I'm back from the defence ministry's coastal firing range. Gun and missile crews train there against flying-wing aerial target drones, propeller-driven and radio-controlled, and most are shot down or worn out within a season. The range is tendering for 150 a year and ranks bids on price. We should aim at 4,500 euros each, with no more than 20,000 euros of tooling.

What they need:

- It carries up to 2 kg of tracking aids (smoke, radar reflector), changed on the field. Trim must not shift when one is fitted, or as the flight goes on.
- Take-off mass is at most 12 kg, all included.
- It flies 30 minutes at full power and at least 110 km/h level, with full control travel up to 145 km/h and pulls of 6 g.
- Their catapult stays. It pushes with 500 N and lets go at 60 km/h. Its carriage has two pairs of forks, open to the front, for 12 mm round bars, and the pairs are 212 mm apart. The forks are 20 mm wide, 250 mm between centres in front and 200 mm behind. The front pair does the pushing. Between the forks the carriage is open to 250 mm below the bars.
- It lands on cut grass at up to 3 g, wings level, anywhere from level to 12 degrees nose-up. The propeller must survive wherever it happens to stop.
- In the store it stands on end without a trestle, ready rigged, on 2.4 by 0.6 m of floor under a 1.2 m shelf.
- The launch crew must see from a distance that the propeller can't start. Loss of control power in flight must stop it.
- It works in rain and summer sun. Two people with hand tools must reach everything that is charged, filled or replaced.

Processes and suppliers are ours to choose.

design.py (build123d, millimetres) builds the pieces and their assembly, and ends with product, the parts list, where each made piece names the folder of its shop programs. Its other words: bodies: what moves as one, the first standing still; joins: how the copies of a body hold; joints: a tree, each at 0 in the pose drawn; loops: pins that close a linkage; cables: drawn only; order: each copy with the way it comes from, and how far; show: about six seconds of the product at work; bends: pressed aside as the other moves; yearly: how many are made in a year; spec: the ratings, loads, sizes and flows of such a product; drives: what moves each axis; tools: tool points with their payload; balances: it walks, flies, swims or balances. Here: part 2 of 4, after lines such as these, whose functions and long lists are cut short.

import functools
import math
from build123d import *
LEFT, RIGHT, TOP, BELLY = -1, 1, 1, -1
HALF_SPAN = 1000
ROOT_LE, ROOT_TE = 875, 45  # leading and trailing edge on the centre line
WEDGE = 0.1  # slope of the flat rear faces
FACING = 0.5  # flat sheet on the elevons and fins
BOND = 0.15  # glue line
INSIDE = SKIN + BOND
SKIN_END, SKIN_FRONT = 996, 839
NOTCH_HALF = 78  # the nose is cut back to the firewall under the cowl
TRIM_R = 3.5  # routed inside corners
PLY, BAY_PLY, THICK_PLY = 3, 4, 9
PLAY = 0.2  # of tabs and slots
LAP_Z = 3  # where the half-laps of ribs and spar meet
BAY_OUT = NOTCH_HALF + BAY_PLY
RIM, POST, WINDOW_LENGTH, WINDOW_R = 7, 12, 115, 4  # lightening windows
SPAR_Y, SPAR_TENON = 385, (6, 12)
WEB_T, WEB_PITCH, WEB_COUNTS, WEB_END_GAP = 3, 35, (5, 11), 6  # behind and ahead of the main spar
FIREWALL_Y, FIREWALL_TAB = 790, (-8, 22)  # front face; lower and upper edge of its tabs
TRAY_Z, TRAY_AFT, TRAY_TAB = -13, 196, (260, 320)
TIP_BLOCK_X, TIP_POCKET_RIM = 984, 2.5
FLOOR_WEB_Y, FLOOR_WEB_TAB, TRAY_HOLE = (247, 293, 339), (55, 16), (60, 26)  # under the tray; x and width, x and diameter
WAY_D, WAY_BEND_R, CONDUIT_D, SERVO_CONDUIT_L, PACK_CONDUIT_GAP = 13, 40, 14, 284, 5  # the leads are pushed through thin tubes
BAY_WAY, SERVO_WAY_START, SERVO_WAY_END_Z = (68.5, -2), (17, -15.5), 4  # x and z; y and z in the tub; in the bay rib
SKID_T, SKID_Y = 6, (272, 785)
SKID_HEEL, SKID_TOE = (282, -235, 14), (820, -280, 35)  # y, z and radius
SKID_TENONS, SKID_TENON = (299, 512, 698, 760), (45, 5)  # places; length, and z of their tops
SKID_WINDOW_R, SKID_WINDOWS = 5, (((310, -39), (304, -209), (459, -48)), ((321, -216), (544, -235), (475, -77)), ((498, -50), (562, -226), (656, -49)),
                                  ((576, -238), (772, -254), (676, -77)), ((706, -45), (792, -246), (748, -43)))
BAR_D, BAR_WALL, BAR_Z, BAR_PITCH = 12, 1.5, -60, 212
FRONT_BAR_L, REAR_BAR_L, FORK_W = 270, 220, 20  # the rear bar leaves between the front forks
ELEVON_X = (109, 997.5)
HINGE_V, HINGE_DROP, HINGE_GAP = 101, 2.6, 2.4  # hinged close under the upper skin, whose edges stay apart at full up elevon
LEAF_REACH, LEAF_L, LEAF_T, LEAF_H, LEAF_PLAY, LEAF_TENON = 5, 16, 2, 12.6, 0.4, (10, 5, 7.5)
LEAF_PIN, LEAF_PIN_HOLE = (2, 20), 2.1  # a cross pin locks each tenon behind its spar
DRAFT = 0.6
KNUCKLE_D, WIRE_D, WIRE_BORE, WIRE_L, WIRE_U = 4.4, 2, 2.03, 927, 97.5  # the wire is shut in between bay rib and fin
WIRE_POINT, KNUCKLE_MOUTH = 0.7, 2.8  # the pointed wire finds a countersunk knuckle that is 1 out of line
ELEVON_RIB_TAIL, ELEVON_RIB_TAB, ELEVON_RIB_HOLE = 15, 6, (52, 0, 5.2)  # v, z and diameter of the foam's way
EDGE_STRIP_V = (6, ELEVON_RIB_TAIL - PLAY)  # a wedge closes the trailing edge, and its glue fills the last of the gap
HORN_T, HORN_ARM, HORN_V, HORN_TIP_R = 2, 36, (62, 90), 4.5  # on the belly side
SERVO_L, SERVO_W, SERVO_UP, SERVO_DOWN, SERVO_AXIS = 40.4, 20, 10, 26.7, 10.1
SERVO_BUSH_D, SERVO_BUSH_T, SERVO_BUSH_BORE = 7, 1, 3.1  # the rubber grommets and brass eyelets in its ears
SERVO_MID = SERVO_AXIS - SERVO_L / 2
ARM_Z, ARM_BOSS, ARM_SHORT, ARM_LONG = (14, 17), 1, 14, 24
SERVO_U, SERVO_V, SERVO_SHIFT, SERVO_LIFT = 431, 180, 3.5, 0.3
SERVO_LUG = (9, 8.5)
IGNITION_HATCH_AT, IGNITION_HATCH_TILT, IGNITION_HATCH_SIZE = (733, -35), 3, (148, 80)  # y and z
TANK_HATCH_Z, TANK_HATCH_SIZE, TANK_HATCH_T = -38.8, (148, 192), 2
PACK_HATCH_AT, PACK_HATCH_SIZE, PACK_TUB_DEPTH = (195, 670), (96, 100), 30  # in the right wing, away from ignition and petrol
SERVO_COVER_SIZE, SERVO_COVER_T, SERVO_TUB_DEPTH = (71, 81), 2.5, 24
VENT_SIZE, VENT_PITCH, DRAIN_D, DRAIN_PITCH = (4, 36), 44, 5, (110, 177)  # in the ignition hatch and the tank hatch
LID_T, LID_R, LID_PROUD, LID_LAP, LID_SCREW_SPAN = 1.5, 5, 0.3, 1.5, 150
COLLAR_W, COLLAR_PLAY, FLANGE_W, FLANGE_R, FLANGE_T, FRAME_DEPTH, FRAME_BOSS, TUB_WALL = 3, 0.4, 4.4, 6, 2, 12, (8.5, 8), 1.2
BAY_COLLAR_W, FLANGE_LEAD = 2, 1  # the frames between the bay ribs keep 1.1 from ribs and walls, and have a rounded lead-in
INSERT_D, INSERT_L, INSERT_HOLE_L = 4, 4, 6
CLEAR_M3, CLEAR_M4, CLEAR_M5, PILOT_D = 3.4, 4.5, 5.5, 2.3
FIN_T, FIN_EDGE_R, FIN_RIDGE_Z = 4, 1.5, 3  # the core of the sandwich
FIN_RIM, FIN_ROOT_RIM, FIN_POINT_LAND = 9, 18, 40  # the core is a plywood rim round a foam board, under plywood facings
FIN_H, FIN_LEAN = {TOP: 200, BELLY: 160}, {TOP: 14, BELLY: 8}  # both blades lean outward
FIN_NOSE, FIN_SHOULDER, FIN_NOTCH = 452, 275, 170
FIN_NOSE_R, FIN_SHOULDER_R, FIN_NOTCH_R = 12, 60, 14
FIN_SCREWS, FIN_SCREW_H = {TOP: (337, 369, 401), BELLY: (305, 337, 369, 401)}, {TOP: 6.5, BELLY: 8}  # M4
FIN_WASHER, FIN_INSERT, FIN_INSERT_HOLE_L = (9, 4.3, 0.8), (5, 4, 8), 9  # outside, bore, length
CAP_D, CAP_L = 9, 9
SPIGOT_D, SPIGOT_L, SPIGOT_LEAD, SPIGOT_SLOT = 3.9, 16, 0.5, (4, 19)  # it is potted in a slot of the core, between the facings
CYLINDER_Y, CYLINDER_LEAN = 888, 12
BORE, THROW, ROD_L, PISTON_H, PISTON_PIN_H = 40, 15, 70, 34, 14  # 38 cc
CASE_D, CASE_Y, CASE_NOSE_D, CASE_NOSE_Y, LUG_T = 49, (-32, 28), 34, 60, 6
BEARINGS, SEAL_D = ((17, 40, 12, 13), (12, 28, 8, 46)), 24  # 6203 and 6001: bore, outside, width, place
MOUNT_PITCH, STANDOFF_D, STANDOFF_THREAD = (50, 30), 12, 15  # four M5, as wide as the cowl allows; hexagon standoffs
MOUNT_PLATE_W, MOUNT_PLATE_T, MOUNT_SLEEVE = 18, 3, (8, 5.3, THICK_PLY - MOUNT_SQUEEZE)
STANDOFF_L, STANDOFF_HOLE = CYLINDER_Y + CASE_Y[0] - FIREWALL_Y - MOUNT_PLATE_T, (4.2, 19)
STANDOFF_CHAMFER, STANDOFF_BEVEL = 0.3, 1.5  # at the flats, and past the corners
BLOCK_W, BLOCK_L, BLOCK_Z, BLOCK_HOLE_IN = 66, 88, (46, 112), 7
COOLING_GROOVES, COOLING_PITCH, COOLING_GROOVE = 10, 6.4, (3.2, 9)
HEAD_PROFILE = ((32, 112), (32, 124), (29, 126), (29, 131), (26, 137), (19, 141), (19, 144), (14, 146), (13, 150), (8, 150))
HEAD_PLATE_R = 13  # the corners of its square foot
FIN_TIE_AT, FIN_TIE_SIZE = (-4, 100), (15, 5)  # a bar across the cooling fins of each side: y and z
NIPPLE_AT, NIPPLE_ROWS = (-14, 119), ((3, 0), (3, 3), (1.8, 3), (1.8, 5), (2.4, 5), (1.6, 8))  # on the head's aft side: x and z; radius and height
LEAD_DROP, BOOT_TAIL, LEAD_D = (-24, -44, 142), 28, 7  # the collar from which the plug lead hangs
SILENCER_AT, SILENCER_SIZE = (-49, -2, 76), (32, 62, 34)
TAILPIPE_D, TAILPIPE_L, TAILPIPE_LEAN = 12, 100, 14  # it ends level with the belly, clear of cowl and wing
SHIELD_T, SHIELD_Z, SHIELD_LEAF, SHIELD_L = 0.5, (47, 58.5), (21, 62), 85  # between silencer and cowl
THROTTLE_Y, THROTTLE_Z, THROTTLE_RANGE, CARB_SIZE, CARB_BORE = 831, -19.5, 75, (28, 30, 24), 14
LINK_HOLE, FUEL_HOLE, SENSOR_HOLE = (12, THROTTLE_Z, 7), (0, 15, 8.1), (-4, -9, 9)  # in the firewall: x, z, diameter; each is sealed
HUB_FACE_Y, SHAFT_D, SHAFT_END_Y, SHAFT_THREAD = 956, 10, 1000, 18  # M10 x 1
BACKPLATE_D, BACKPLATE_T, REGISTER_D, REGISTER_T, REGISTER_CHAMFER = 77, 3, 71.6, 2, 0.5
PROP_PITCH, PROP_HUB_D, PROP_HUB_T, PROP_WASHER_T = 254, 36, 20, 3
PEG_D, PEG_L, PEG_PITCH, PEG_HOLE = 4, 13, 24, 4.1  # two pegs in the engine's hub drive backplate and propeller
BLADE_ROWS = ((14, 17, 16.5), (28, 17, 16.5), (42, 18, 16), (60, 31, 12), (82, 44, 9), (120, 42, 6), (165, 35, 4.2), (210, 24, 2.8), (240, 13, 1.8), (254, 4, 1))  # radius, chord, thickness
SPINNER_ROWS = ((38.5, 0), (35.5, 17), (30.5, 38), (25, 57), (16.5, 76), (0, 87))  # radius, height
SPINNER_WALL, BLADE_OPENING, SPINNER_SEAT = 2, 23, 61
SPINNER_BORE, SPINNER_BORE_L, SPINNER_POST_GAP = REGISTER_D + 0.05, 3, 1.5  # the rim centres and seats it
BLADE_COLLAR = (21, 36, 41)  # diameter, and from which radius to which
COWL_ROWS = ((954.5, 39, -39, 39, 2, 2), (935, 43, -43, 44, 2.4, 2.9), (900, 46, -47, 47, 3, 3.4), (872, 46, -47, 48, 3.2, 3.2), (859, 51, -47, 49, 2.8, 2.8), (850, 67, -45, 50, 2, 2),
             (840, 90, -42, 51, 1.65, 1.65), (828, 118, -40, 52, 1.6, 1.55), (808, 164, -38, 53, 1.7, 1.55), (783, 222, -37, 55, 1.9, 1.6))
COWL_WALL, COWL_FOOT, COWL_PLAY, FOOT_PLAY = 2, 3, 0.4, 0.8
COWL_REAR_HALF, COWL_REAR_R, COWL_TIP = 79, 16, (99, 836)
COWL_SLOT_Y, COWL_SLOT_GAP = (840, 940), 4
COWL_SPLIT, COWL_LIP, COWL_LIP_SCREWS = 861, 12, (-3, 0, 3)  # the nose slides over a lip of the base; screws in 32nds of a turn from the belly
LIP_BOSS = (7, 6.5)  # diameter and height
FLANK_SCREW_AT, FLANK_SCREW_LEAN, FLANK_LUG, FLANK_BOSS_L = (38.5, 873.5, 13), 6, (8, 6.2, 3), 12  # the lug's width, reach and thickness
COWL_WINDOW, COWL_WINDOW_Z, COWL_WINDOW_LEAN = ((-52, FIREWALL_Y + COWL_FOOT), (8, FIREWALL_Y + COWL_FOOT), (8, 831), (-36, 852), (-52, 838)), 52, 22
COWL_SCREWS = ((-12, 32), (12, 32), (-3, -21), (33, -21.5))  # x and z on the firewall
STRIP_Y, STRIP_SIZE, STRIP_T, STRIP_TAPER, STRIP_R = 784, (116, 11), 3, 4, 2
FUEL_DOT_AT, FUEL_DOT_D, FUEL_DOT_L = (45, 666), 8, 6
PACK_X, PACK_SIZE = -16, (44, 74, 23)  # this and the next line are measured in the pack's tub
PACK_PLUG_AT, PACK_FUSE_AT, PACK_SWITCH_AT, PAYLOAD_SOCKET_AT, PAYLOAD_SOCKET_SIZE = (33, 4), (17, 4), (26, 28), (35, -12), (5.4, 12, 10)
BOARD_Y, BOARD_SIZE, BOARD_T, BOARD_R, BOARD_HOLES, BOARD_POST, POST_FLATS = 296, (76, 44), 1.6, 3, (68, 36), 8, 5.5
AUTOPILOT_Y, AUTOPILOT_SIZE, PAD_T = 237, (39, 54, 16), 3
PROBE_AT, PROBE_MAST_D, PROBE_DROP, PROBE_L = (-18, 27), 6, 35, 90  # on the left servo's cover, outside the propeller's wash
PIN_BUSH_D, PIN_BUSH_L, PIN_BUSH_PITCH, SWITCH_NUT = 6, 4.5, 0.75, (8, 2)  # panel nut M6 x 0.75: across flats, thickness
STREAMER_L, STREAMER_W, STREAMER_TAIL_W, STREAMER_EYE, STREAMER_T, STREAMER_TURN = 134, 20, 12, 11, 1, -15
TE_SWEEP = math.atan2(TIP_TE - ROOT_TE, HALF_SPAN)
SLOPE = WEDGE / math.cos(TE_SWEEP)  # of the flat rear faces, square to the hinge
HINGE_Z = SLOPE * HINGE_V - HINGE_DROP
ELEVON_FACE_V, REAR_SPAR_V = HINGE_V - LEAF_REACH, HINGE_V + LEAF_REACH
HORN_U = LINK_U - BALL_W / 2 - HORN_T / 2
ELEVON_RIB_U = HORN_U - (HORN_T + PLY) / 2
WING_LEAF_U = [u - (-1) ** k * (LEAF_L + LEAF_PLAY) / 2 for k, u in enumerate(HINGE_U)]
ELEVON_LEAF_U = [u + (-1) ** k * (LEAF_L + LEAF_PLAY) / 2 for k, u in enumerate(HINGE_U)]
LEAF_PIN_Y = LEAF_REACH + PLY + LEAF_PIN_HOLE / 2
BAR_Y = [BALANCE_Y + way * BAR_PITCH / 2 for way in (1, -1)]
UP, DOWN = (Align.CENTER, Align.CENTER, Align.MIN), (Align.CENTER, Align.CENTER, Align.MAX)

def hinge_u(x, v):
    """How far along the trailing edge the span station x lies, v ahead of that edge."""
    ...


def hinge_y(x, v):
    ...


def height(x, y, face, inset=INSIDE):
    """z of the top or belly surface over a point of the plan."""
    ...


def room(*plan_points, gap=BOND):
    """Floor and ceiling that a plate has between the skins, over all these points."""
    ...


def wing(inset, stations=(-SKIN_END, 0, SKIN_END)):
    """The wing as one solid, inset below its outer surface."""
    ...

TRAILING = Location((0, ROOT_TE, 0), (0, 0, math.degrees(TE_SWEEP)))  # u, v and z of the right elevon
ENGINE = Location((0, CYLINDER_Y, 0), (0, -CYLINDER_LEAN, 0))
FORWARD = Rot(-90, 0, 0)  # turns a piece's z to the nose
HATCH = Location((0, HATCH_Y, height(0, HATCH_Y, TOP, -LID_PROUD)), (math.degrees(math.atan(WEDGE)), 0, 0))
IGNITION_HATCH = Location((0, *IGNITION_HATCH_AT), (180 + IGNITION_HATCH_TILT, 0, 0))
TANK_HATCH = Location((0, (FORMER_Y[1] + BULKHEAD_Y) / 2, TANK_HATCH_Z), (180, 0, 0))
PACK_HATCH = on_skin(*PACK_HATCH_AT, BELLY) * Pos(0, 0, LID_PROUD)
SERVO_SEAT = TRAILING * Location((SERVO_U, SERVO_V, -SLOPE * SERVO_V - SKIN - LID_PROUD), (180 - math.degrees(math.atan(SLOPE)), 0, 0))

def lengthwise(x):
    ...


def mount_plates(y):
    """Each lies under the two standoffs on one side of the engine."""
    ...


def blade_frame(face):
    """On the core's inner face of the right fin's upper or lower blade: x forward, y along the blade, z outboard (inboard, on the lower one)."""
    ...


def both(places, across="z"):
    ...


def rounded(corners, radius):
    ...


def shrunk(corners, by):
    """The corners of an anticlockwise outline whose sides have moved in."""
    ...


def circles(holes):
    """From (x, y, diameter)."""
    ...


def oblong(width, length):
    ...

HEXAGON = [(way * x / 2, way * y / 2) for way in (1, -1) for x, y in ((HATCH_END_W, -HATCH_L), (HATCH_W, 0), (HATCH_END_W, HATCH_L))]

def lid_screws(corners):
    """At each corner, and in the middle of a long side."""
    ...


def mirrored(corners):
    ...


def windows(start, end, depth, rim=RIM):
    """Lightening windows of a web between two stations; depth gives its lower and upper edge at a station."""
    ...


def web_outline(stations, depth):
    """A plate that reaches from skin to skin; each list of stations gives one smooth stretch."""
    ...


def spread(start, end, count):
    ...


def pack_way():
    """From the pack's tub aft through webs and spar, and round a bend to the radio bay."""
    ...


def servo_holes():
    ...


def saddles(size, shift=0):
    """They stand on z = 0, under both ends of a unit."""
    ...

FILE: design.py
def make_tray():
    with BuildPart() as part:
        with BuildSketch():
            for half_width, (aft, front) in ((NOTCH_HALF, (TRAY_AFT, SPAR_Y - (PLY + PLAY) / 2)), (BAY_OUT, TRAY_TAB)):
                with Locations((0, (aft + front) / 2)):
                    Rectangle(2 * half_width, front - aft)
            with Locations((0, BOARD_Y)):
                with GridLocations(*BOARD_HOLES, 2, 2):
                    Circle(CLEAR_M3 / 2, mode=Mode.SUBTRACT)
            with Locations([(side * FLOOR_WEB_TAB[0], y) for y in FLOOR_WEB_Y for side in (LEFT, RIGHT)]):
                Rectangle(FLOOR_WEB_TAB[1] + PLAY, WEB_T + PLAY, mode=Mode.SUBTRACT)
            with Locations([(side * TRAY_HOLE[0], (aft + front) / 2) for aft, front in zip((TRAY_AFT, *FLOOR_WEB_Y), (*FLOOR_WEB_Y, SPAR_Y)) for side in (LEFT, RIGHT)]):
                Circle(TRAY_HOLE[1] / 2, mode=Mode.SUBTRACT)
        extrude(amount=PLY / 2, both=True)
    return part.part


def make_skid():
    """A trussed keel that takes the landing into its bay rib, to which its tenons are glued."""
    def belly(y):
        return height(BAY_OUT, y, BELLY, -BOND)

    with BuildPart() as part:
        with BuildSketch() as outline:
            Polygon((SKID_Y[0], 0), (SKID_Y[0], belly(SKID_Y[0]) - PLY), SKID_HEEL[:2], SKID_TOE[:2], (SKID_Y[1], belly(SKID_Y[1]) - PLY), (SKID_Y[1], 0), align=None)
            for y, _, radius in (SKID_HEEL, SKID_TOE):
                fillet(outline.vertices().filter_by_position(Axis.X, y - 0.1, y + 0.1), radius)
            add(web_outline([spread(SKID_Y[0] - 1, SKID_Y[1] + 1, 20)], lambda y: (belly(y), 1)), mode=Mode.SUBTRACT)
            with Locations([(y, SKID_TENON[1]) for y in SKID_TENONS]):
                Rectangle(SKID_TENON[0], SKID_TENON[1] - BAR_Z - BAR_D, align=(Align.CENTER, Align.MAX))
            add([rounded(corners, SKID_WINDOW_R) for corners in SKID_WINDOWS], mode=Mode.SUBTRACT)
            with Locations([(y, BAR_Z) for y in BAR_Y]):
                Circle((BAR_D + PLAY) / 2, mode=Mode.SUBTRACT)
        extrude(amount=SKID_T / 2, both=True)
    return part.part


def make_front_bar():
    return sleeve(BAR_D, BAR_D - 2 * BAR_WALL, FRONT_BAR_L, Align.CENTER)


def make_rear_bar():
    return sleeve(BAR_D, BAR_D - 2 * BAR_WALL, REAR_BAR_L, Align.CENTER)


def fin_screw_seats(lift):
    """Of the right fin: places on the screws' axes, lift outside the cores' inner faces, z pointing out."""
    return [blade_frame(face) * Location((y, FIN_SCREW_H[face], face * lift), (90 - 90 * face, 0, 0)) for face in (TOP, BELLY) for y in FIN_SCREWS[face]]


def tip_block(side):
    """Closes the wing and seats the fin in a vee."""
    reach = 40
    lower, upper = ((HALF_SPAN + reach * math.tan(math.radians(FIN_LEAN[face])), FIN_RIDGE_Z + face * reach) for face in (BELLY, TOP))
    with BuildPart() as part:
        add(wing(0, (SKIN_END + BOND, HALF_SPAN + 10)))
        add(wing(INSIDE, (TIP_BLOCK_X, SKIN_END + 1)))
        with BuildSketch(Plane.XZ):
            Polygon((HALF_SPAN, FIN_RIDGE_Z), lower, (HALF_SPAN + reach, FIN_RIDGE_Z), upper, align=None)
        extrude(amount=-ROOT_LE, mode=Mode.SUBTRACT)
        split(bisect_by=Plane(TRAILING * Location((0, REAR_SPAR_V, 0), (-90, 0, 0))))
        with Locations((TIP_BLOCK_X, SPAR_Y, LAP_Z)):
            Box(2 * SPAR_TENON[0] + 1, PLY + PLAY, SPAR_TENON[1] + PLAY, mode=Mode.SUBTRACT)
        with BuildSketch(Plane.YZ.offset(TIP_BLOCK_X)):
            add(windows(hinge_y(HALF_SPAN, REAR_SPAR_V) + RIM, SPAR_Y - RIM, lambda y: room((SKIN_END, y)), TIP_POCKET_RIM))
        extrude(amount=SPAR_TENON[0] + 1, mode=Mode.SUBTRACT)
        with Locations(fin_screw_seats(-FACING)):
            Cylinder(FIN_INSERT[0] / 2, 2 * FIN_INSERT_HOLE_L, mode=Mode.SUBTRACT)
        if side == LEFT:
            mirror(about=Plane.YZ, mode=Mode.REPLACE)
    return part.part


def make_tip_block_left():
    return tip_block(LEFT)


def make_tip_block_right():
    return tip_block(RIGHT)


# ================================================================ elevons
def elevon_skin_outline(front_v):
    stretch = math.hypot(1, SLOPE)
    with BuildSketch() as outline:
        Polygon(*[(hinge_u(x, v), v * stretch) for v, xs in ((0, ELEVON_X), (front_v, ELEVON_X[::-1])) for x in xs], align=None)
    return outline.sketch


def make_elevon_upper_skin():
    with BuildPart() as part:
        extrude(elevon_skin_outline(HINGE_V - HINGE_GAP / 2), amount=FACING / 2, both=True)
    return part.part


def make_elevon_lower_skin():
    with BuildPart() as part:
        with BuildSketch():
            add(elevon_skin_outline(ELEVON_FACE_V))
            with Locations((HORN_U, sum(HORN_V) / 2)):
                Rectangle(HORN_T + PLAY, HORN_V[1] - HORN_V[0] + 4, mode=Mode.SUBTRACT)
        extrude(amount=FACING / 2, both=True)
    return part.part


def make_elevon_spar():
    back = ELEVON_FACE_V - PLY
    start, end = hinge_u(ELEVON_X[0], ELEVON_FACE_V), hinge_u(ELEVON_X[1], back)
    with BuildPart() as part:
        with BuildSketch():
            with Locations(((start + end) / 2, 0)):
                Rectangle(end - start, 2 * (SLOPE * back - BOND / 2))
            with Locations((ELEVON_RIB_U, 0)):
                Rectangle(PLY + PLAY, ELEVON_RIB_TAB + PLAY, mode=Mode.SUBTRACT)
            with Locations([(u, 0) for u in ELEVON_LEAF_U]):
                Rectangle(LEAF_TENON[0] + PLAY, LEAF_TENON[1] + PLAY, mode=Mode.SUBTRACT)
        extrude(amount=PLY / 2, both=True)
    return part.part


def wedge_corners(front, slope, aft=ELEVON_RIB_TAIL):
    return [(s, face * (slope * s - BOND / 2)) for face, ends in ((BELLY, (aft, front)), (TOP, (front, aft))) for s in ends]


def make_elevon_rib():
    """The horn is glued to its side."""
    with BuildPart() as part:
        with BuildSketch():
            Polygon(*wedge_corners(ELEVON_FACE_V - PLY, SLOPE), align=None)
            with Locations((ELEVON_FACE_V - PLY, 0)):
                Rectangle(2 * PLY, ELEVON_RIB_TAB)
            add(circles([ELEVON_RIB_HOLE]), mode=Mode.SUBTRACT)
        extrude(amount=PLY / 2, both=True)
    return part.part


def make_end_rib():
    """Closes an elevon's end, and the fixed tail beside it."""
    with BuildPart() as part:
        with BuildSketch():
            Polygon(*wedge_corners((ELEVON_FACE_V - PLY) / math.cos(TE_SWEEP) - PLY * math.tan(TE_SWEEP), WEDGE), align=None)
            add(circles([ELEVON_RIB_HOLE]), mode=Mode.SUBTRACT)
        extrude(amount=PLY / 2, both=True)
    return part.part


def elevon_wedge(aft, front, inset):
    """The room between an elevon's skins from one v to another, inset from its ends."""
    ends = (ELEVON_X[0] + inset, ELEVON_X[1] - inset)
    with BuildPart() as part:
        with BuildSketch(Plane.YZ):
            Polygon(*wedge_corners(front, SLOPE, aft), align=None)
        extrude(amount=2 * HALF_SPAN)
        with BuildSketch():
            Polygon(*[(hinge_u(x, v), v) for v, xs in ((0, ends), (HINGE_V, ends[::-1])) for x in xs], align=None)
        extrude(amount=HINGE_V, both=True, mode=Mode.INTERSECT)
    return part.part


def make_edge_strip():
    return elevon_wedge(*EDGE_STRIP_V, 0)


def make_horn():
    aft, front = HORN_V
    eye = (HINGE_V, HINGE_Z - HORN_ARM)
    with BuildPart() as part:
        with BuildSketch():
            Polygon((aft, SLOPE * aft - 1), (aft, -SLOPE * aft - 2), (eye[0] - HORN_TIP_R / 2, eye[1] - HORN_TIP_R * 0.8), (eye[0] + HORN_TIP_R * 0.7, eye[1] + HORN_TIP_R * 0.6), (front, -SLOPE * front - 4), (front, SLOPE * front - 1), align=None)
            with Locations(eye):
                Circle(HORN_TIP_R)
                Circle(1.55, mode=Mode.SUBTRACT)
        extrude(amount=HORN_T / 2, both=True)
    return part.part


LEAF_HOLES = [(0, 0, WIRE_BORE), (LEAF_PIN_Y, -HINGE_Z, LEAF_PIN_HOLE)]
WING_LEAVES, ELEVON_LEAVES = ([Location((u, HINGE_V, HINGE_Z), (0, 0, turn)) for u in us] for turn, us in ((0, WING_LEAF_U), (180, ELEVON_LEAF_U)))


def make_hinge_leaf(drilled=True):
    """x is the hinge line, and the spar lies toward +y."""
    front, top, neck, lead = LEAF_REACH - LEAF_T, 1.2, -1.8, 0.5
    length, thick, reach = LEAF_TENON
    tenon = [(LEAF_REACH - 1, thick / 2), (LEAF_REACH + reach - lead, thick / 2), (LEAF_REACH + reach, thick / 2 - lead)]
    with BuildPart() as part:
        with BuildSketch(Plane.YZ):
            Polygon((0, top), (0, neck), (front - 1, neck), (front, neck - 1), (front, -LEAF_H), (LEAF_REACH, -LEAF_H), (LEAF_REACH, top), align=None)
            Circle(KNUCKLE_D / 2)
        extrude(amount=LEAF_L / 2, taper=DRAFT)
        with BuildSketch(Plane.YZ):
            with Locations((0, -HINGE_Z)):
                Polygon(*[(y, -z) for y, z in tenon], *tenon[::-1], align=None)
        extrude(amount=length / 2, taper=DRAFT)
        mirror(about=Plane.YZ)
        for y, z, d in LEAF_HOLES * drilled:
            with Locations((0, y, z)):
                Cylinder(d / 2, LEAF_L, rotation=(0, 90, 0), mode=Mode.SUBTRACT)
        if drilled:
            with Locations([Location((end * LEAF_L / 2, 0, 0), (0, end * 90, 0)) for end in (-1, 1)]):
                Cone(0, KNUCKLE_MOUTH / 2, KNUCKLE_MOUTH / 2, align=DOWN, mode=Mode.SUBTRACT)
    return part.part


def make_hinge_wire():
    with BuildPart() as part:
        Cylinder(WIRE_D / 2, WIRE_L, align=UP)
        chamfer(part.edges().filter_by(GeomType.CIRCLE), WIRE_POINT)
    return part.part


# ================================================================ fins
def fin_point(face):
    """Where a blade's edges would meet, so that it is as wide as its cap where that begins."""
    return CAP_L - CAP_D * (FIN_NOTCH - CAP_L) / (FIN_H[face] - CAP_D)


def fin_outline(face):
    """Both blades laid flat with this one toward +y, before their points are cut back for the caps."""
    with BuildSketch() as outline:
        Polygon((FIN_NOSE, 0), (FIN_SHOULDER, FIN_H[face]), (fin_point(face), FIN_H[face]), (FIN_NOTCH, 0), (fin_point(-face), -FIN_H[-face]), (FIN_SHOULDER, -FIN_H[-face]), align=None)
        for y, radius in ((FIN_NOSE, FIN_NOSE_R), (FIN_SHOULDER, FIN_SHOULDER_R), (FIN_NOTCH, FIN_NOTCH_R)):
            fillet(outline.vertices().filter_by_position(Axis.X, y - 0.1, y + 0.1), radius)
        fillet(outline.vertices().sort_by(Axis.X)[:2], 2 * FIN_EDGE_R)
    return outline.sketch

def fin_bay(face, inset=0):
    """The opening in a core's rim, or with an inset the foam that fills it."""
    corners = shrunk([(FIN_NOTCH, 0), (FIN_NOSE, 0), (FIN_SHOULDER, FIN_H[face]), (fin_point(face), FIN_H[face])], FIN_RIM + inset)
    with BuildSketch() as outline:
        Polygon(*corners, align=None)
        with Locations((FIN_POINT_LAND + inset, FIN_ROOT_RIM + inset)):
            Rectangle(FIN_NOSE, FIN_NOSE, align=(Align.MIN, Align.MIN), mode=Mode.INTERSECT)
        fillet(outline.vertices().sort_by_distance((*corners[2], 0))[1:], WINDOW_R - inset)
        fillet(outline.vertices().sort_by_distance((*corners[2], 0))[0], FIN_SHOULDER_R - FIN_RIM - inset)
    return outline.sketch


def fin_core(face, side):
    """The inner face lies on z = 0; the root is mitred for the other blade."""
    with BuildPart() as part:
        extrude(fin_outline(face), amount=FIN_T, dir=(0, 0, 1))
        fillet(part.faces().filter_by(Plane.XY).edges(), FIN_EDGE_R)
        split(bisect_by=Plane.YZ.offset(CAP_L))
        split(bisect_by=Plane(Rot(-90 - FIN_LEAN[face], 0, 0)))
        with BuildSketch():
            add(fin_bay(face))
            with Locations((CAP_L, FIN_H[face] - CAP_D / 2)):
                SlotOverall(2 * SPIGOT_SLOT[1], SPIGOT_SLOT[0])
        extrude(amount=FIN_T, mode=Mode.SUBTRACT)
        with Locations([(y, FIN_SCREW_H[face], FIN_T) for y in FIN_SCREWS[face]]):
            Hole(CLEAR_M4 / 2)
        if face != side:
            mirror(about=Plane.XY, mode=Mode.REPLACE)
    return part.part


def make_upper_fin_core_left():
    return fin_core(TOP, LEFT)


def make_lower_fin_core_left():
    return fin_core(BELLY, LEFT)


def make_upper_fin_core_right():
    return fin_core(TOP, RIGHT)


def make_lower_fin_core_right():
    return fin_core(BELLY, RIGHT)


def fin_foam(face):
    """Glued to both facings, it keeps them flat and carries the shear between them."""
    with BuildPart() as part:
        extrude(fin_bay(face, BOND), amount=FIN_T / 2, both=True)
    return part.part


def make_upper_fin_foam():
    return fin_foam(TOP)


def make_lower_fin_foam():
    return fin_foam(BELLY)


def fin_facing(face):
    """Covers either side of a core, up to its rounded edge."""
    with BuildPart() as part:
        with BuildSketch():
            offset(fin_outline(face), -FIN_EDGE_R)
            with Locations((CAP_L, (FIN_T + FACING) * math.tan(math.radians(FIN_LEAN[face])))):
                Rectangle(FIN_NOSE, FIN_NOSE, align=(Align.MIN, Align.MIN), mode=Mode.INTERSECT)
            with Locations([(y, FIN_SCREW_H[face]) for y in FIN_SCREWS[face]]):
                Circle(CLEAR_M4 / 2, mode=Mode.SUBTRACT)
        extrude(amount=FACING / 2, both=True)
    return part.part


def make_upper_fin_facing():
    return fin_facing(TOP)


def make_lower_fin_facing():
    return fin_facing(BELLY)


def make_fin_cap():
    r, lead = CAP_D / 2, SPIGOT_LEAD
    with BuildPart() as part:
        with BuildSketch(Plane.XZ):
            with BuildLine():
                RadiusArc((0, 0), (r, r), -r)
                Polyline((r, r), (r, CAP_L), (SPIGOT_D / 2, CAP_L), (SPIGOT_D / 2, CAP_L + SPIGOT_L - lead), (SPIGOT_D / 2 - lead, CAP_L + SPIGOT_L), (0, CAP_L + SPIGOT_L), (0, 0))
            make_face()
        revolve(axis=Axis.Z)
    return part.part


# ================================================================ hatches: z = 0 is the seat of the lid, z points out
def collar(corners, depth, wall=0):
    with BuildPart() as part:
        extrude(rounded(shrunk(corners, LID_LAP + wall), max(LID_R - LID_LAP - wall, 2)), amount=depth, dir=(0, 0, -1))
    return part.part


def under_skin(seat, inset):
    """The wing's inside as seen from a seat; at the servos the skin is flat."""
    if seat is SERVO_SEAT:
        return Pos(0, 0, -LID_PROUD - inset) * Box(HALF_SPAN, HALF_SPAN, FRAME_DEPTH, align=DOWN, mode=Mode.PRIVATE)
    return seat.inverse() * wing(inset)


def hatch_frame(corners, seat, tub_depth=0, wall=COLLAR_W):
    """A collar that rises through the skin to a flat seat, on a flange that is bonded inside; a tub closes it behind."""
    with BuildPart() as part:
        extrude(rounded(shrunk(corners, LID_LAP - FLANGE_W), FLANGE_R), amount=FRAME_DEPTH, dir=(0, 0, -1))
        add(under_skin(seat, INSIDE), mode=Mode.INTERSECT)
        add(collar(corners, FRAME_DEPTH))
        add([under_skin(seat, INSIDE + FLANGE_T), collar(corners, FRAME_DEPTH, wall)], mode=Mode.SUBTRACT)
        if tub_depth:
            add(collar(corners, tub_depth) - collar(corners, tub_depth - TUB_WALL, TUB_WALL))
        with Locations(lid_screws(corners)):
            Cylinder(FRAME_BOSS[0] / 2, FRAME_BOSS[1], align=DOWN)
            Hole(INSERT_D / 2, INSERT_HOLE_L)
    return part.part


def lid_outline(corners):
    with BuildSketch() as outline:
        add(rounded(corners, LID_R))
        with Locations(lid_screws(corners)):
            Circle(CLEAR_M3 / 2, mode=Mode.SUBTRACT)
    return outline.sketch


def make_hatch_frame():
    return hatch_frame(HEXAGON, HATCH)


def bay_frame(size, seat):
    """Its flange enters between the bay ribs as the lower skin is closed."""
    def enters_first(edge):
        middle = edge @ 0.5
        x, y, z = (seat * Pos(middle)).position
        return (abs(middle.X) > size[0] / 2 or abs(middle.Y) > size[1] / 2) and z > height(x, y, BELLY, INSIDE + FLANGE_T - 2 * PLAY)

    with BuildPart() as part:
        add(hatch_frame(oblong(*size), seat, wall=BAY_COLLAR_W))
        fillet(part.edges().filter_by(enters_first), FLANGE_LEAD)
    return part.part


def make_ignition_frame():
    return bay_frame(IGNITION_HATCH_SIZE, IGNITION_HATCH)


def make_tank_frame():
    return bay_frame(TANK_HATCH_SIZE, TANK_HATCH)


def make_servo_tub():
    with BuildPart() as part:
        add(hatch_frame(oblong(*SERVO_COVER_SIZE), SERVO_SEAT, SERVO_TUB_DEPTH))
        with Locations([(COLLAR_W - SERVO_COVER_SIZE[0] / 2, side * SERVO_WAY_START[0], SERVO_WAY_START[1]) for side in (LEFT, RIGHT)]):  # the lead's hole, for either wing
            Cylinder(WAY_D / 2, 2 * COLLAR_W, rotation=(0, 90, 0), mode=Mode.SUBTRACT)
    return part.part


PACK_FLOOR = Pos(0, 0, TUB_WALL - PACK_TUB_DEPTH)


def make_pack_tub():
    start, bend, _ = pack_way()
    with BuildPart() as part:
        add(hatch_frame(oblong(*PACK_HATCH_SIZE), PACK_HATCH, PACK_TUB_DEPTH))
        add(PACK_FLOOR * Pos(PACK_X, 0) * saddles(PACK_SIZE))
        with Locations(PACK_HATCH.inverse() * Plane(start, z_dir=bend - start).location):
            Cylinder(WAY_D / 2, 2 * COLLAR_W, mode=Mode.SUBTRACT)
    return part.part


def make_hatch():
    with BuildPart() as part:
        extrude(lid_outline(HEXAGON), amount=LID_T, dir=(0, 0, 1))
    return part.part


def make_ignition_hatch():
    with BuildPart() as part:
        with BuildSketch():
            add(lid_outline(oblong(*IGNITION_HATCH_SIZE)))
            with GridLocations(VENT_PITCH, 0, 3, 1):
                SlotOverall(*VENT_SIZE[::-1], rotation=90, mode=Mode.SUBTRACT)
        extrude(amount=LID_T, dir=(0, 0, 1))
    return part.part


FUEL_DOTS = [Pos(side * FUEL_DOT_AT[0], FUEL_DOT_AT[1], TANK_HATCH_Z) for side in (LEFT, RIGHT)]


def make_tank_hatch():
    """Carries filler and vent, and drains the bay, whether the aircraft lies or stands."""
    with BuildPart() as part:
        with BuildSketch():
            add(lid_outline(oblong(*TANK_HATCH_SIZE)))
            with GridLocations(*DRAIN_PITCH, 2, 2):
                Circle(DRAIN_D / 2, mode=Mode.SUBTRACT)
            with Locations([(TANK_HATCH.inverse() * dot).position for dot in FUEL_DOTS]):
                Circle((FUEL_DOT_D + PLAY) / 2, mode=Mode.SUBTRACT)
        extrude(amount=TANK_HATCH_T, dir=(0, 0, 1))
    return part.part


def make_pack_hatch():
    """Carries the controls' switch and the socket for the tracking aid."""
    with BuildPart() as part:
        with BuildSketch():
            add(lid_outline(oblong(*PACK_HATCH_SIZE)))
            with Locations(PACK_SWITCH_AT):
                Circle((PIN_BUSH_D + PLAY) / 2, mode=Mode.SUBTRACT)
            with Locations(PAYLOAD_SOCKET_AT):
                Rectangle(PAYLOAD_SOCKET_SIZE[0] + PLAY, PAYLOAD_SOCKET_SIZE[1] + PLAY, mode=Mode.SUBTRACT)
        extrude(amount=LID_T, dir=(0, 0, 1))
    return part.part


SERVO_ON_COVER = Plane((SERVO_SHIFT, SERVO_MID, -SERVO_LIFT - SERVO_W / 2), x_dir=(0, -1, 0), z_dir=(1, 0, 0)).location


def make_servo_cover():
    """The servo lies on its side between two lugs, and its arm reaches out through the slot."""
    with BuildPart() as part:
        with BuildSketch():
            add(lid_outline(oblong(*SERVO_COVER_SIZE)))
            with Locations((SERVO_SHIFT + (ARM_Z[0] + ARM_Z[1] + ARM_BOSS) / 2, 0)):
                RectangleRounded(ARM_Z[1] + ARM_BOSS - ARM_Z[0] + 1.2, 2 * (ARM_SHORT - SERVO_MID), 1.5, mode=Mode.SUBTRACT)
        extrude(amount=SERVO_COVER_T, dir=(0, 0, 1))
        with Locations([(SERVO_SHIFT - SERVO_BUSH_T - SERVO_LUG[0] / 2, way * (SERVO_L + SERVO_LUG[1] + 0.5) / 2) for way in (-1, 1)]):
            Box(*SERVO_LUG, SERVO_W + SERVO_LIFT, align=DOWN)
        with Locations([SERVO_ON_COVER * Pos(*hole, -SERVO_BUSH_T) for hole in servo_holes()]):
            Cylinder(PILOT_D / 2, SERVO_LUG[0], align=DOWN, mode=Mode.SUBTRACT)
    return part.part


def make_probe_cover():
    with BuildPart() as part:
        add(make_servo_cover())
        with Locations(PROBE_AT):
            Hole((PROBE_MAST_D + 2 * PLAY) / 2)
    return part.part


def make_cowl_strip():
    """Bonded over its whole face to the skin."""
    with BuildPart() as part:
        outline = [(x - math.copysign(STRIP_TAPER, x) * (y < 0), STRIP_Y + y) for x, y in oblong(*STRIP_SIZE)]
        extrude(rounded(outline, STRIP_R), amount=100, dir=(0, 0, 1))
        add(wing(-BOND - STRIP_T), mode=Mode.INTERSECT)
        add(wing(-BOND), mode=Mode.SUBTRACT)
    return part.part


# ================================================================ the elevons' foam, poured in while a jig holds the skins
def plate_room(thickness, holes):
    """What a plate of the frame takes from the foam."""
    with BuildPart() as part:
        with BuildSketch():
            Rectangle(2 * HALF_SPAN, 200)
            add(holes, mode=Mode.SUBTRACT)
        extrude(amount=thickness / 2, both=True)
    return part.part


def tenon_room():
    """Of a hinge leaf's tenon and its pin."""
    with BuildPart() as part:
        with Locations((0, LEAF_REACH, -HINGE_Z)):
            Box(LEAF_PIN[1], LEAF_TENON[2], LEAF_TENON[1], align=(Align.CENTER, Align.MIN, Align.CENTER))
    return part.part


def make_elevon_core():
    """Poured through the hole of one end rib while the other vents; both are then plugged."""
    with BuildPart() as part:
        add(elevon_wedge(EDGE_STRIP_V[1], ELEVON_FACE_V - PLY, PLY))
        add([lengthwise(ELEVON_RIB_U) * plate_room(PLY, [circles([ELEVON_RIB_HOLE])]), *(leaf * tenon_room() for leaf in ELEVON_LEAVES)], mode=Mode.SUBTRACT)
        with Locations((HORN_U, HORN_V[0], 0)):
            Box(HORN_T, HINGE_V, HINGE_V, align=(Align.CENTER, Align.MIN, Align.CENTER), mode=Mode.SUBTRACT)
    return part.part


# ================================================================ nose
def eased(rows, count):
    """Rows at even steps, on curves that pass through the given ones and never overshoot them."""
    steps = [math.hypot(b[0] - a[0], (b[1] - a[1]) / 2) for a, b in zip(rows, rows[1:])]
    rates = [[(v - u) / h for u, v in zip(a, b)] for a, b, h in zip(rows, rows[1:], steps)]
    slopes = [rates[0], *([2 * p * q / (p + q) if p * q > 0 else 0 for p, q in zip(a, b)] for a, b in zip(rates, rates[1:])), rates[-1]]
    found = []
    for s in spread(0, sum(steps), count):
        k = 0
        while k < len(steps) - 1 and s > steps[k]:
            s, k = s - steps[k], k + 1
        t, h = s / steps[k], steps[k]
        found.append([(1 + 2 * t) * (1 - t) ** 2 * a + t * (1 - t) ** 2 * h * p + t * t * (3 - 2 * t) * b + t * t * (t - 1) * h * q for a, b, p, q in zip(rows[k], rows[k + 1], slopes[k], slopes[k + 1])])
    return found


def cowl_points(wall):
    """Rings of points on the cowl's outer surface, or a wall inside it; each begins at the belly."""
    rows, rings = eased(COWL_ROWS, 26), []
    for k, (y, half, low, high, full_low, full_high) in enumerate(rows):
        before, after = rows[max(k - 1, 0)], rows[min(k + 1, len(rows) - 1)]
        half -= wall * math.hypot(1, (after[1] - before[1]) / (after[0] - before[0]))
        rings.append([])
        for turn in spread(-math.pi / 2, 1.5 * math.pi, 32)[:-1]:
            c, s = math.cos(turn), math.sin(turn)
            reach, full = (high - wall, full_high) if s > 0 else (-low - wall, full_low)
            swell = (abs(c) ** full + abs(s) ** full) ** (-1 / full)
            rings[-1].append(Vector(half * c * swell, y + (wall if k == 0 else 0), reach * s * swell))
    return rings


@functools.cache
def cowl_body(wall):
    """The cowl's outer body, or with a wall the room inside it."""
    return Solid.make_loft([Wire([Edge.make_spline(points, periodic=True, parameters=list(range(len(points) + 1)))]) for points in cowl_points(wall)])


def cylinder_way():
    """The cylinder stands out of the cowl here."""
    with BuildPart() as part:
        with BuildSketch(Plane(ENGINE).offset(CASE_D / 3)):
            with Locations((0, sum(COWL_SLOT_Y) / 2 - CYLINDER_Y)):
                RectangleRounded(BLOCK_W + 2 * COWL_SLOT_GAP, COWL_SLOT_Y[1] - COWL_SLOT_Y[0], 3)
        extrude(amount=60)
    return part.part


def lip_screw_seats():
    """On the outer surface of the cowl's nose, z pointing out."""
    rings = cowl_points(0)
    k = min(range(len(rings)), key=lambda i: abs(rings[i][0].Y - COWL_SPLIT - COWL_LIP / 2))
    return [Plane(rings[k][j], z_dir=(rings[k - 1][j] - rings[k + 1][j]).cross(rings[k][j + 1] - rings[k][j - 1])).location for j in COWL_LIP_SCREWS]


def flank_screw_seats():
    """Where the nose's lugs lie on the base's bosses: z points forward and a little inward, x to the flank."""
    return both([Pos(FLANK_SCREW_AT) * Rot(0, 0, FLANK_SCREW_LEAN) * FORWARD], "y")


def make_cowl_base():
    """Screwed to the firewall, it flares out over the leading edge."""
    far = 2 * ROOT_LE
    with BuildPart() as inside:
        add(cowl_body(COWL_WALL))
        with Locations((0, FIREWALL_Y + COWL_FOOT, 0)):
            Box(2 * (NOTCH_HALF - COWL_PLAY - COWL_WALL), COWL_SPLIT - COWL_FOOT - FIREWALL_Y - COWL_WALL, 200, align=(Align.CENTER, Align.MIN, Align.CENTER), mode=Mode.INTERSECT)
    with BuildPart() as nose:
        add(wing(-COWL_PLAY))
        with BuildSketch():
            with Locations((0, FIREWALL_Y)):
                RectangleRounded(2 * (NOTCH_HALF - COWL_PLAY), far, TRIM_R, align=(Align.CENTER, Align.MIN))
        extrude(amount=100, both=True, mode=Mode.SUBTRACT)
    lip = section(cowl_body(COWL_WALL + COWL_PLAY), Plane.XZ.offset(-COWL_SPLIT - COWL_LIP), mode=Mode.PRIVATE).face()
    with BuildPart() as part:
        add(cowl_body(0))
        with BuildSketch() as plan:
            right = [(COWL_REAR_HALF, FIREWALL_Y), COWL_TIP, (COWL_TIP[0], COWL_SPLIT)]
            Polygon(*right, *mirrored(right), align=None)
            fillet(plan.vertices().group_by(Axis.Y)[0], COWL_REAR_R)
        extrude(amount=100, both=True, mode=Mode.INTERSECT)
        add(nose.part, mode=Mode.SUBTRACT)
        add(inside.part, mode=Mode.SUBTRACT)
        extrude(lip, amount=COWL_LIP, dir=(0, -1, 0))
        extrude(lip.scale(0.92, about=lip.center()), amount=COWL_LIP + COWL_WALL, dir=(0, -1, 0), mode=Mode.SUBTRACT)
        with Locations([seat * Pos(0, 0, -2 * COWL_WALL) for seat in lip_screw_seats()]):
            Cylinder(LIP_BOSS[0] / 2, LIP_BOSS[1], align=DOWN)
        with Locations(lip_screw_seats()):
            Cylinder(PILOT_D / 2, 2 * COWL_LIP, align=DOWN, mode=Mode.SUBTRACT)
        add(cylinder_way(), mode=Mode.SUBTRACT)
        with Locations(flank_screw_seats()):
            Cylinder(LIP_BOSS[0] / 2, FLANK_BOSS_L, align=DOWN)
            Cylinder(PILOT_D / 2, FLANK_BOSS_L - COWL_WALL, align=DOWN, mode=Mode.SUBTRACT)
        with BuildSketch(Plane.XY.offset(COWL_WINDOW_Z)):  # cooling air leaves through both faces
            Polygon(*[(x, y + PLAY) for x, y in COWL_WINDOW], align=None)
        extrude(amount=150, both=True, dir=(math.sin(math.radians(COWL_WINDOW_LEAN)), 0, math.cos(math.radians(COWL_WINDOW_LEAN))), mode=Mode.SUBTRACT)
        with BuildSketch(Plane.XZ.offset(-FIREWALL_Y)):  # ways through the foot
            with Locations([(plate.position.X, plate.position.Z) for plate in mount_plates(FIREWALL_Y)]):
                SlotCenterToCenter(MOUNT_PITCH[1], MOUNT_PLATE_W + FOOT_PLAY, rotation=90 + CYLINDER_LEAN)
            for x, z, d in (LINK_HOLE, FUEL_HOLE, SENSOR_HOLE):
                with Locations((x, z)):
                    Circle((d + FOOT_PLAY) / 2)
        extrude(amount=-COWL_FOOT, mode=Mode.SUBTRACT)
        with Locations([Pos(x, FIREWALL_Y + COWL_FOOT, z) * FORWARD for x, z in COWL_SCREWS]):
            CounterSinkHole(CLEAR_M3 / 2, 3.05, COWL_FOOT, 90)
    return part.part


def make_cowl_nose():
    with BuildPart() as part:
        add(cowl_body(0))
        split(bisect_by=Plane.XZ.offset(-COWL_SPLIT), keep=Keep.BOTTOM)
        add([cowl_body(COWL_WALL), cylinder_way()], mode=Mode.SUBTRACT)
        with Locations(lip_screw_seats()):
            Cylinder(CLEAR_M3 / 2, 4 * COWL_WALL, mode=Mode.SUBTRACT)
        with BuildSketch(*[Plane(seat) for seat in flank_screw_seats()]):
            Circle(FLANK_LUG[0] / 2)
            Rectangle(FLANK_LUG[1], FLANK_LUG[0], align=(Align.MIN, Align.CENTER))
            Circle(CLEAR_M3 / 2, mode=Mode.SUBTRACT)
        extrude(amount=FLANK_LUG[2])
    return part.part


def make_standoff():
    """A spanner tightens it on its firewall screw from the engine's side."""
    with BuildPart() as part:
        Cylinder(STANDOFF_D / 2 - STANDOFF_CHAMFER + STANDOFF_BEVEL, STANDOFF_L, align=UP)
        chamfer(part.edges().filter_by(GeomType.CIRCLE), STANDOFF_BEVEL)
        with BuildSketch():
            RegularPolygon(STANDOFF_D / 2, 6, major_radius=False)
        extrude(amount=STANDOFF_L, mode=Mode.INTERSECT)
        with Locations((0, 0, 0), (0, 0, STANDOFF_L - STANDOFF_THREAD)):
            Cylinder(2.5, STANDOFF_THREAD, align=UP, mode=Mode.SUBTRACT)  # M5
        with Locations((0, 0, 0), (0, 0, STANDOFF_L - STANDOFF_HOLE[1])):
            Cylinder(STANDOFF_HOLE[0] / 2, STANDOFF_HOLE[1], align=UP, mode=Mode.SUBTRACT)
    return part.part


def make_mount_plate():
    with BuildPart() as part:
        with BuildSketch():
            SlotCenterToCenter(MOUNT_PITCH[1], MOUNT_PLATE_W, rotation=90)
            with GridLocations(0, MOUNT_PITCH[1], 1, 2):
                Circle(CLEAR_M5 / 2, mode=Mode.SUBTRACT)
        extrude(amount=MOUNT_PLATE_T)
    return part.part


SHIELD = ENGINE * Plane((-BLOCK_W / 2, 0, SHIELD_Z[0]), x_dir=(0, 0, 1), z_dir=(-1, 0, 0)).location
SHIELD_HOLES = [(BLOCK_Z[0] + BLOCK_HOLE_IN - SHIELD_Z[0], way * (BLOCK_L / 2 - BLOCK_HOLE_IN)) for way in (-1, 1)]


def make_heat_shield():
    """The flange lies on z = 0, against the cylinder; the leaf reaches out under the silencer."""
    flange, (reach, length) = SHIELD_Z[1] - SHIELD_Z[0], SHIELD_LEAF
    with BuildPart() as part:
        with BuildSketch(Plane.XZ) as profile:
            Polygon((0, 0), (flange, 0), (flange, SHIELD_T), (SHIELD_T, SHIELD_T), (SHIELD_T, reach), (0, reach), align=None)
            for corner, radius in (((0, 0), 2 * SHIELD_T), ((SHIELD_T, SHIELD_T), SHIELD_T)):
                fillet(profile.vertices().sort_by_distance((*corner, 0))[0], radius)
        extrude(amount=length / 2, both=True)
        fillet(part.faces().sort_by(Axis.Z)[-1].edges().filter_by(Axis.X), WINDOW_R)
        with BuildSketch():
            with Locations((flange, 0)):
                RectangleRounded(flange - 3 * SHIELD_T, SHIELD_L, 2, align=(Align.MAX, Align.CENTER))
        extrude(amount=SHIELD_T)
        with Locations(SHIELD_HOLES):
            Hole(CLEAR_M5 / 2)
    return part.part


PEGS = [(0, way * PEG_PITCH / 2) for way in (-1, 1)]


def make_backplate():
    with BuildPart() as part:
        Cylinder(BACKPLATE_D / 2, BACKPLATE_T, align=UP)
        Cylinder(REGISTER_D / 2, BACKPLATE_T + REGISTER_T, align=UP)
        chamfer(part.edges().group_by(Axis.Z)[-1], REGISTER_CHAMFER)
        Hole(SHAFT_D / 2)
        with Locations(PEGS):
            Hole(PEG_HOLE / 2)
    return part.part


def make_spinner():
    # It runs on from the cowl with a fine gap, and is held by a centre screw
    length = SPINNER_ROWS[-1][1]
    inner = [(r - SPINNER_WALL * (1 + z / length / 2), z) for r, z in SPINNER_ROWS[:-1]] + [(0, length - SPINNER_WALL)]
    post_foot = SHAFT_END_Y - HUB_FACE_Y - BACKPLATE_T + SPINNER_POST_GAP
    with BuildPart() as part:
        with BuildSketch(Plane.XZ):
            for rows, mode in ((SPINNER_ROWS, Mode.ADD), (inner, Mode.SUBTRACT)):
                with BuildLine():
                    Spline(*rows, tangents=((-0.15, 1), (-1, 0)))
                    Polyline(rows[-1], (0, 0), rows[0])
                make_face(mode=mode)
            with Locations((0, post_foot)):
                Rectangle(6, length - SPINNER_WALL - post_foot, align=(Align.MIN, Align.MIN))
            with Locations((SPINNER_BORE / 2, 0)):
                Rectangle(SPINNER_WALL / 2, SPINNER_BORE_L, align=(Align.MIN, Align.MIN))
        revolve(axis=Axis.Z)
        with Locations((0, 0, length)):
            CounterBoreHole(CLEAR_M4 / 2, 3.8, length - SPINNER_SEAT)
        with BuildSketch(Plane.YZ):
            SlotCenterToCenter(2 * (REGISTER_T + PROP_HUB_T / 2), BLADE_OPENING, rotation=90)
        extrude(amount=BACKPLATE_D, both=True, mode=Mode.SUBTRACT)
    return part.part


def make_propeller():
    with BuildPart() as part:
        for radius, chord, thickness in BLADE_ROWS:
            with BuildSketch(Plane.YZ.offset(radius)):
                Ellipse(chord / 2, thickness / 2, rotation=math.degrees(math.atan2(PROP_PITCH, 2 * math.pi * max(radius, 60))))
        loft()
        with BuildSketch(Plane.YZ.offset(BLADE_COLLAR[1])):
            Circle(BLADE_COLLAR[0] / 2)
        extrude(amount=BLADE_COLLAR[2] - BLADE_COLLAR[1])
        add(part.part.rotate(Axis.Z, 180))
        Cylinder(PROP_HUB_D / 2, PROP_HUB_T)
        Hole(SHAFT_D / 2)
        with Locations(PEGS):
            Cylinder(PEG_HOLE / 2, PROP_HUB_T / 2, align=DOWN, mode=Mode.SUBTRACT)
    return part.part


def make_streamer():
    """The eye is at the origin."""
    with BuildPart() as part:
        with BuildSketch():
            Circle(STREAMER_W / 2)
            Polygon((0, STREAMER_W / 2), (-STREAMER_L, STREAMER_TAIL_W / 2), (-STREAMER_L, -STREAMER_TAIL_W / 2), (0, -STREAMER_W / 2), align=None)
            Circle(STREAMER_EYE / 2, mode=Mode.SUBTRACT)
        extrude(amount=STREAMER_T / 2, both=True)
    return part.part


def make_power_board():
    with BuildPart() as part:
        with BuildSketch():
            RectangleRounded(*BOARD_SIZE, BOARD_R)
            with GridLocations(*BOARD_HOLES, 2, 2):
                Circle(1.6, mode=Mode.SUBTRACT)
        extrude(amount=BOARD_T)
    return part.part


def make_autopilot_pad():
    with BuildPart() as part:
        with BuildSketch():
            RectangleRounded(AUTOPILOT_SIZE[0] - 2, AUTOPILOT_SIZE[1] - 2, 3)
        extrude(amount=PAD_T / 2, both=True)
    return part.part


# ================================================================ the engine, bought as one unit
def ring(outer, inner, y0, y1):
    """A ring about the crankshaft's axis."""
    with BuildPart() as part:
        with BuildSketch(Plane.XZ.offset(-y0)):
            Circle(outer / 2)
            if inner:
                Circle(inner / 2, mode=Mode.SUBTRACT)
        extrude(amount=y0 - y1)
    return part.part


def make_crankcase():
    mounts = oblong(*MOUNT_PITCH)
    with BuildPart() as part:
        add([ring(CASE_D, 0, *CASE_Y), ring(CASE_NOSE_D, 0, CASE_Y[1], CASE_NOSE_Y)])
        Box(40, BORE + 4, BLOCK_Z[0] - 10, align=UP)
        with Locations((0, 0, BLOCK_Z[0])):
            Box(56, 56, 12, align=DOWN)
        with Locations((0, CASE_NOSE_Y - 2, -CASE_NOSE_D / 2 - 2)):
            Box(10, 12, 6, align=(Align.CENTER, Align.MAX, Align.CENTER))  # Hall sensor
        with BuildSketch(Plane.XZ.offset(-CASE_Y[0])):
            RectangleRounded(MOUNT_PITCH[0] + STANDOFF_D, MOUNT_PITCH[1] + STANDOFF_D, STANDOFF_D / 2)
            with Locations(mounts):
                Circle(CLEAR_M5 / 2, mode=Mode.SUBTRACT)
        extrude(amount=-LUG_T)
        add([ring(CASE_D - 3.6, 0, -12, BEARINGS[0][3]), ring(CARB_BORE, 0, CASE_Y[0], 0), ring(SEAL_D, 0, 0, CASE_NOSE_Y)], mode=Mode.SUBTRACT)
        add([ring(outer, 0, y, y + width) for _, outer, width, y in BEARINGS], mode=Mode.SUBTRACT)
        Box(35, 20, BLOCK_Z[0], align=UP, mode=Mode.SUBTRACT)
        with Locations((0, 0, BLOCK_Z[0])):
            Hole(BORE / 2, 8)
    return part.part

def make_cylinder():
    low, high = BLOCK_Z
    with BuildPart() as part:
        with BuildSketch(Plane.XY.offset(low)):
            RectangleRounded(BLOCK_W, BLOCK_L, 4)
        extrude(amount=high - low)
        with BuildSketch(Plane.XY.offset(low + 3)):
            with GridLocations(BLOCK_W, COOLING_PITCH, 2, COOLING_GROOVES):
                Rectangle(2 * COOLING_GROOVE[1], COOLING_GROOVE[0])
        extrude(amount=high - low, mode=Mode.SUBTRACT)
        with Locations((0, *FIN_TIE_AT)):
            Box(BLOCK_W, *FIN_TIE_SIZE)
        with BuildSketch(Plane.XY.offset(low)):
            Circle(BORE / 2)
        extrude(amount=high - low, mode=Mode.SUBTRACT)
        with BuildSketch(Plane.YZ):  # bolt sockets at the four corners of each side
            with Locations((0, (low + high) / 2)):
                with GridLocations(BLOCK_L - 2 * BLOCK_HOLE_IN, high - low - 2 * BLOCK_HOLE_IN, 2, 2):
                    Circle(2.5)
        extrude(amount=BLOCK_W, both=True, mode=Mode.SUBTRACT)
        with Locations((-BORE / 2 + 2, 0, SILENCER_AT[2])):
            Box(BLOCK_W / 2, 20, 12, align=(Align.MAX, Align.CENTER, Align.CENTER), mode=Mode.SUBTRACT)  # exhaust port
    return part.part


def make_cylinder_head():
    base, top = HEAD_PROFILE[0][1], HEAD_PROFILE[-1][1]
    drop_x, drop_y, drop_z = LEAD_DROP
    with BuildPart() as part:
        with BuildSketch(Plane.XZ):
            Polygon(*HEAD_PROFILE, (8, base + 16), (5, base + 16), (5, base + 6), (BORE / 2 - 4, base), align=None)
        revolve(axis=Axis.Z)
        with BuildSketch(Plane.XY.offset(base)):
            RectangleRounded(2 * HEAD_PROFILE[0][0] + PLAY, 2 * HEAD_PROFILE[0][0] + PLAY, HEAD_PLATE_R)
            Circle(BORE / 2, mode=Mode.SUBTRACT)
        extrude(amount=HEAD_PROFILE[1][1] - base)
        with Locations((drop_x + 4, 0, drop_z - 4)):  # the lug that takes the plug lead
            Box(18, 17, 14)
        fillet(part.edges().filter_by(Axis.Y).group_by(Axis.Z)[-1], 3)
        with Locations((20, 23, base), (-20, -23, base)):
            Cylinder(4.5, top - base - 16, align=UP)
    return part.part


def make_head_plates():
    """Two plates on posts, on the forward side of the head."""
    base = BLOCK_Z[1]
    with BuildPart() as part:
        for y, width, reach in ((32.5, 56, 26), (BLOCK_L / 2 - 3, 44, 19)):
            with BuildSketch(Plane.XZ.offset(-y)):
                with Locations((0, base)):
                    Rectangle(width, reach, align=(Align.CENTER, Align.MIN))
            extrude(amount=-4)
        with BuildSketch(Plane.XZ.offset(-32.5)):
            with GridLocations(26, 0, 2, 1):
                with Locations((0, base + 13)):
                    Circle(4)
        extrude(amount=-12)
        with BuildSketch(Plane.XZ.offset(-BLOCK_L / 2)):
            with Locations((-18, base + 15)):
                Circle(1.8)
        extrude(amount=-7)
    return part.part


def make_head_nipple():
    with BuildPart() as part:
        with BuildSketch(Plane.XZ):
            Polygon((0, 0), *NIPPLE_ROWS, (0, NIPPLE_ROWS[-1][1]), align=None)
        revolve(axis=Axis.Z)
    return part.part


def make_spark_plug():
    """M10 x 1, under its cap."""
    base, top = HEAD_PROFILE[0][1], HEAD_PROFILE[-1][1]
    with BuildPart() as part:
        with BuildSketch(Plane.XZ):
            Polygon((0, base + 5), (5, base + 5), (5, base + 16), (7.5, base + 16), (7.5, top - 3), (5, top - 1), (0, top - 1), align=None)
        revolve(axis=Axis.Z)
    return part.part


def make_lead_boot():
    with BuildPart() as part:
        with BuildSketch():
            Polygon((0, -BOOT_TAIL), (LEAD_D / 2, -BOOT_TAIL), (6, 0), (7.5, 0), (7.5, 5), (3, 7), (2, 18), (3.5, -LEAD_DROP[1] - 8.5), (0, -LEAD_DROP[1] - 8.5), align=None)
        revolve(axis=Axis.Y)
    return part.part


def make_silencer():
    x, y, z = SILENCER_AT
    with BuildPart() as part:
        with Locations(SILENCER_AT):
            Box(*SILENCER_SIZE)
        fillet(part.edges().filter_by(Axis.X), 8)
        with Locations(Location((x - TAILPIPE_D / 2, y, z), (0, TAILPIPE_LEAN, 0))):
            Cylinder(TAILPIPE_D / 2, TAILPIPE_L, align=DOWN)
            Cylinder(TAILPIPE_D / 2 - 1, TAILPIPE_L, align=DOWN, mode=Mode.SUBTRACT)
        with Locations(SILENCER_AT):
            Box(SILENCER_SIZE[0] - 2, SILENCER_SIZE[1] - 8, SILENCER_SIZE[2] - 8, mode=Mode.SUBTRACT)
        with Locations((x, 0, z)):
            Box(BLOCK_W / 2, 20, 12, align=(Align.MIN, Align.CENTER, Align.CENTER), mode=Mode.SUBTRACT)
    return part.part


def make_crankshaft():
    face, end = HUB_FACE_Y - CYLINDER_Y, SHAFT_END_Y - CYLINDER_Y
    with BuildPart() as part:
        add([ring(42, 0, 5, BEARINGS[0][3] - 1), ring(BEARINGS[0][0] + 4, 0, 5, BEARINGS[0][3]), ring(BEARINGS[0][0], 0, 5, BEARINGS[1][3] - 1), ring(BEARINGS[1][0], 0, 5, face), ring(CASE_NOSE_D, 0, CASE_NOSE_Y + 1, face)])
        add([ring(SHAFT_D - 0.05, 0, face, end), ring(SHAFT_D, 0, end - SHAFT_THREAD, end)])
        with Locations((THROW, 0, 0)):
            add(ring(8, 0, -6, 6))
        with Locations([Rot(0, CYLINDER_LEAN, 0) * Pos(x, 0, z) for x, z in PEGS]):
            add(ring(PEG_D, 0, face, face + PEG_L))
        add(ring(4, 0, end - 14, end), mode=Mode.SUBTRACT)  # M4 for the spinner
    return part.part


def bearing_ring(size, outside):
    """The outer ring of a ball bearing, or the inner one with its balls."""
    bore, outer, width, y = size
    pitch, ball = (bore + outer) / 4, (outer - bore) * 0.3
    with BuildPart() as part:
        add(ring(outer, 2 * pitch + ball * 0.7, y, y + width) if outside else ring(2 * pitch - ball * 0.7, bore, y, y + width))
        with Locations(Pos(0, y + width / 2, 0) * FORWARD):
            if outside:
                Torus(pitch, ball / 2 + 0.03, mode=Mode.SUBTRACT)
            else:
                with PolarLocations(pitch, 9):
                    Sphere(ball / 2, rotation=(0, 0, 180))
    return part.part


def make_connecting_rod():
    """From the big end along z."""
    with BuildPart() as part:
        with BuildSketch(Plane.XZ):
            Rectangle(8, ROD_L, align=(Align.CENTER, Align.MIN))
            with Locations((0, 0), (0, ROD_L)):
                Circle(7)
                Circle(4.03, mode=Mode.SUBTRACT)
        extrude(amount=4, both=True)
    return part.part


def make_piston():
    """With its pin, which is at the origin."""
    with BuildPart() as part:
        with Locations((0, 0, -PISTON_PIN_H)):
            Cylinder(BORE / 2 - 0.05, PISTON_H, align=UP)
            Cylinder(BORE / 2 - 2.5, PISTON_H - 5, align=UP, mode=Mode.SUBTRACT)
        add([ring(8, 0, -17, 17), ring(13, 0, -17.5, -4.2), ring(13, 0, 4.2, 17.5)])
    return part.part


def make_carburettor():
    """The throttle shaft is its z axis."""
    front = CYLINDER_Y + CASE_Y[0] - THROTTLE_Y
    with BuildPart() as part:
        Box(*CARB_SIZE)
        fillet(part.edges().filter_by(Axis.Y), 3)
        add([ring(22, 0, 0, front), ring(20, 0, -CARB_SIZE[1] / 2 - 6, 0)])
        with Locations((0, 0, CARB_SIZE[2] / 2)):
            Box(CARB_SIZE[0] - 6, CARB_SIZE[1] - 4, 12, align=UP)  # diaphragm pump
        with Locations((FUEL_HOLE[0], 0, FUEL_HOLE[1])):
            add(ring(3, 0, -CARB_SIZE[1] / 2 - 6, 0))
        add(ring(CARB_BORE, 0, -front, front), mode=Mode.SUBTRACT)
        with Locations((0, 0, CARB_SIZE[2] / 2)):
            Cylinder(2.03, CARB_SIZE[2], align=DOWN, mode=Mode.SUBTRACT)
    return part.part
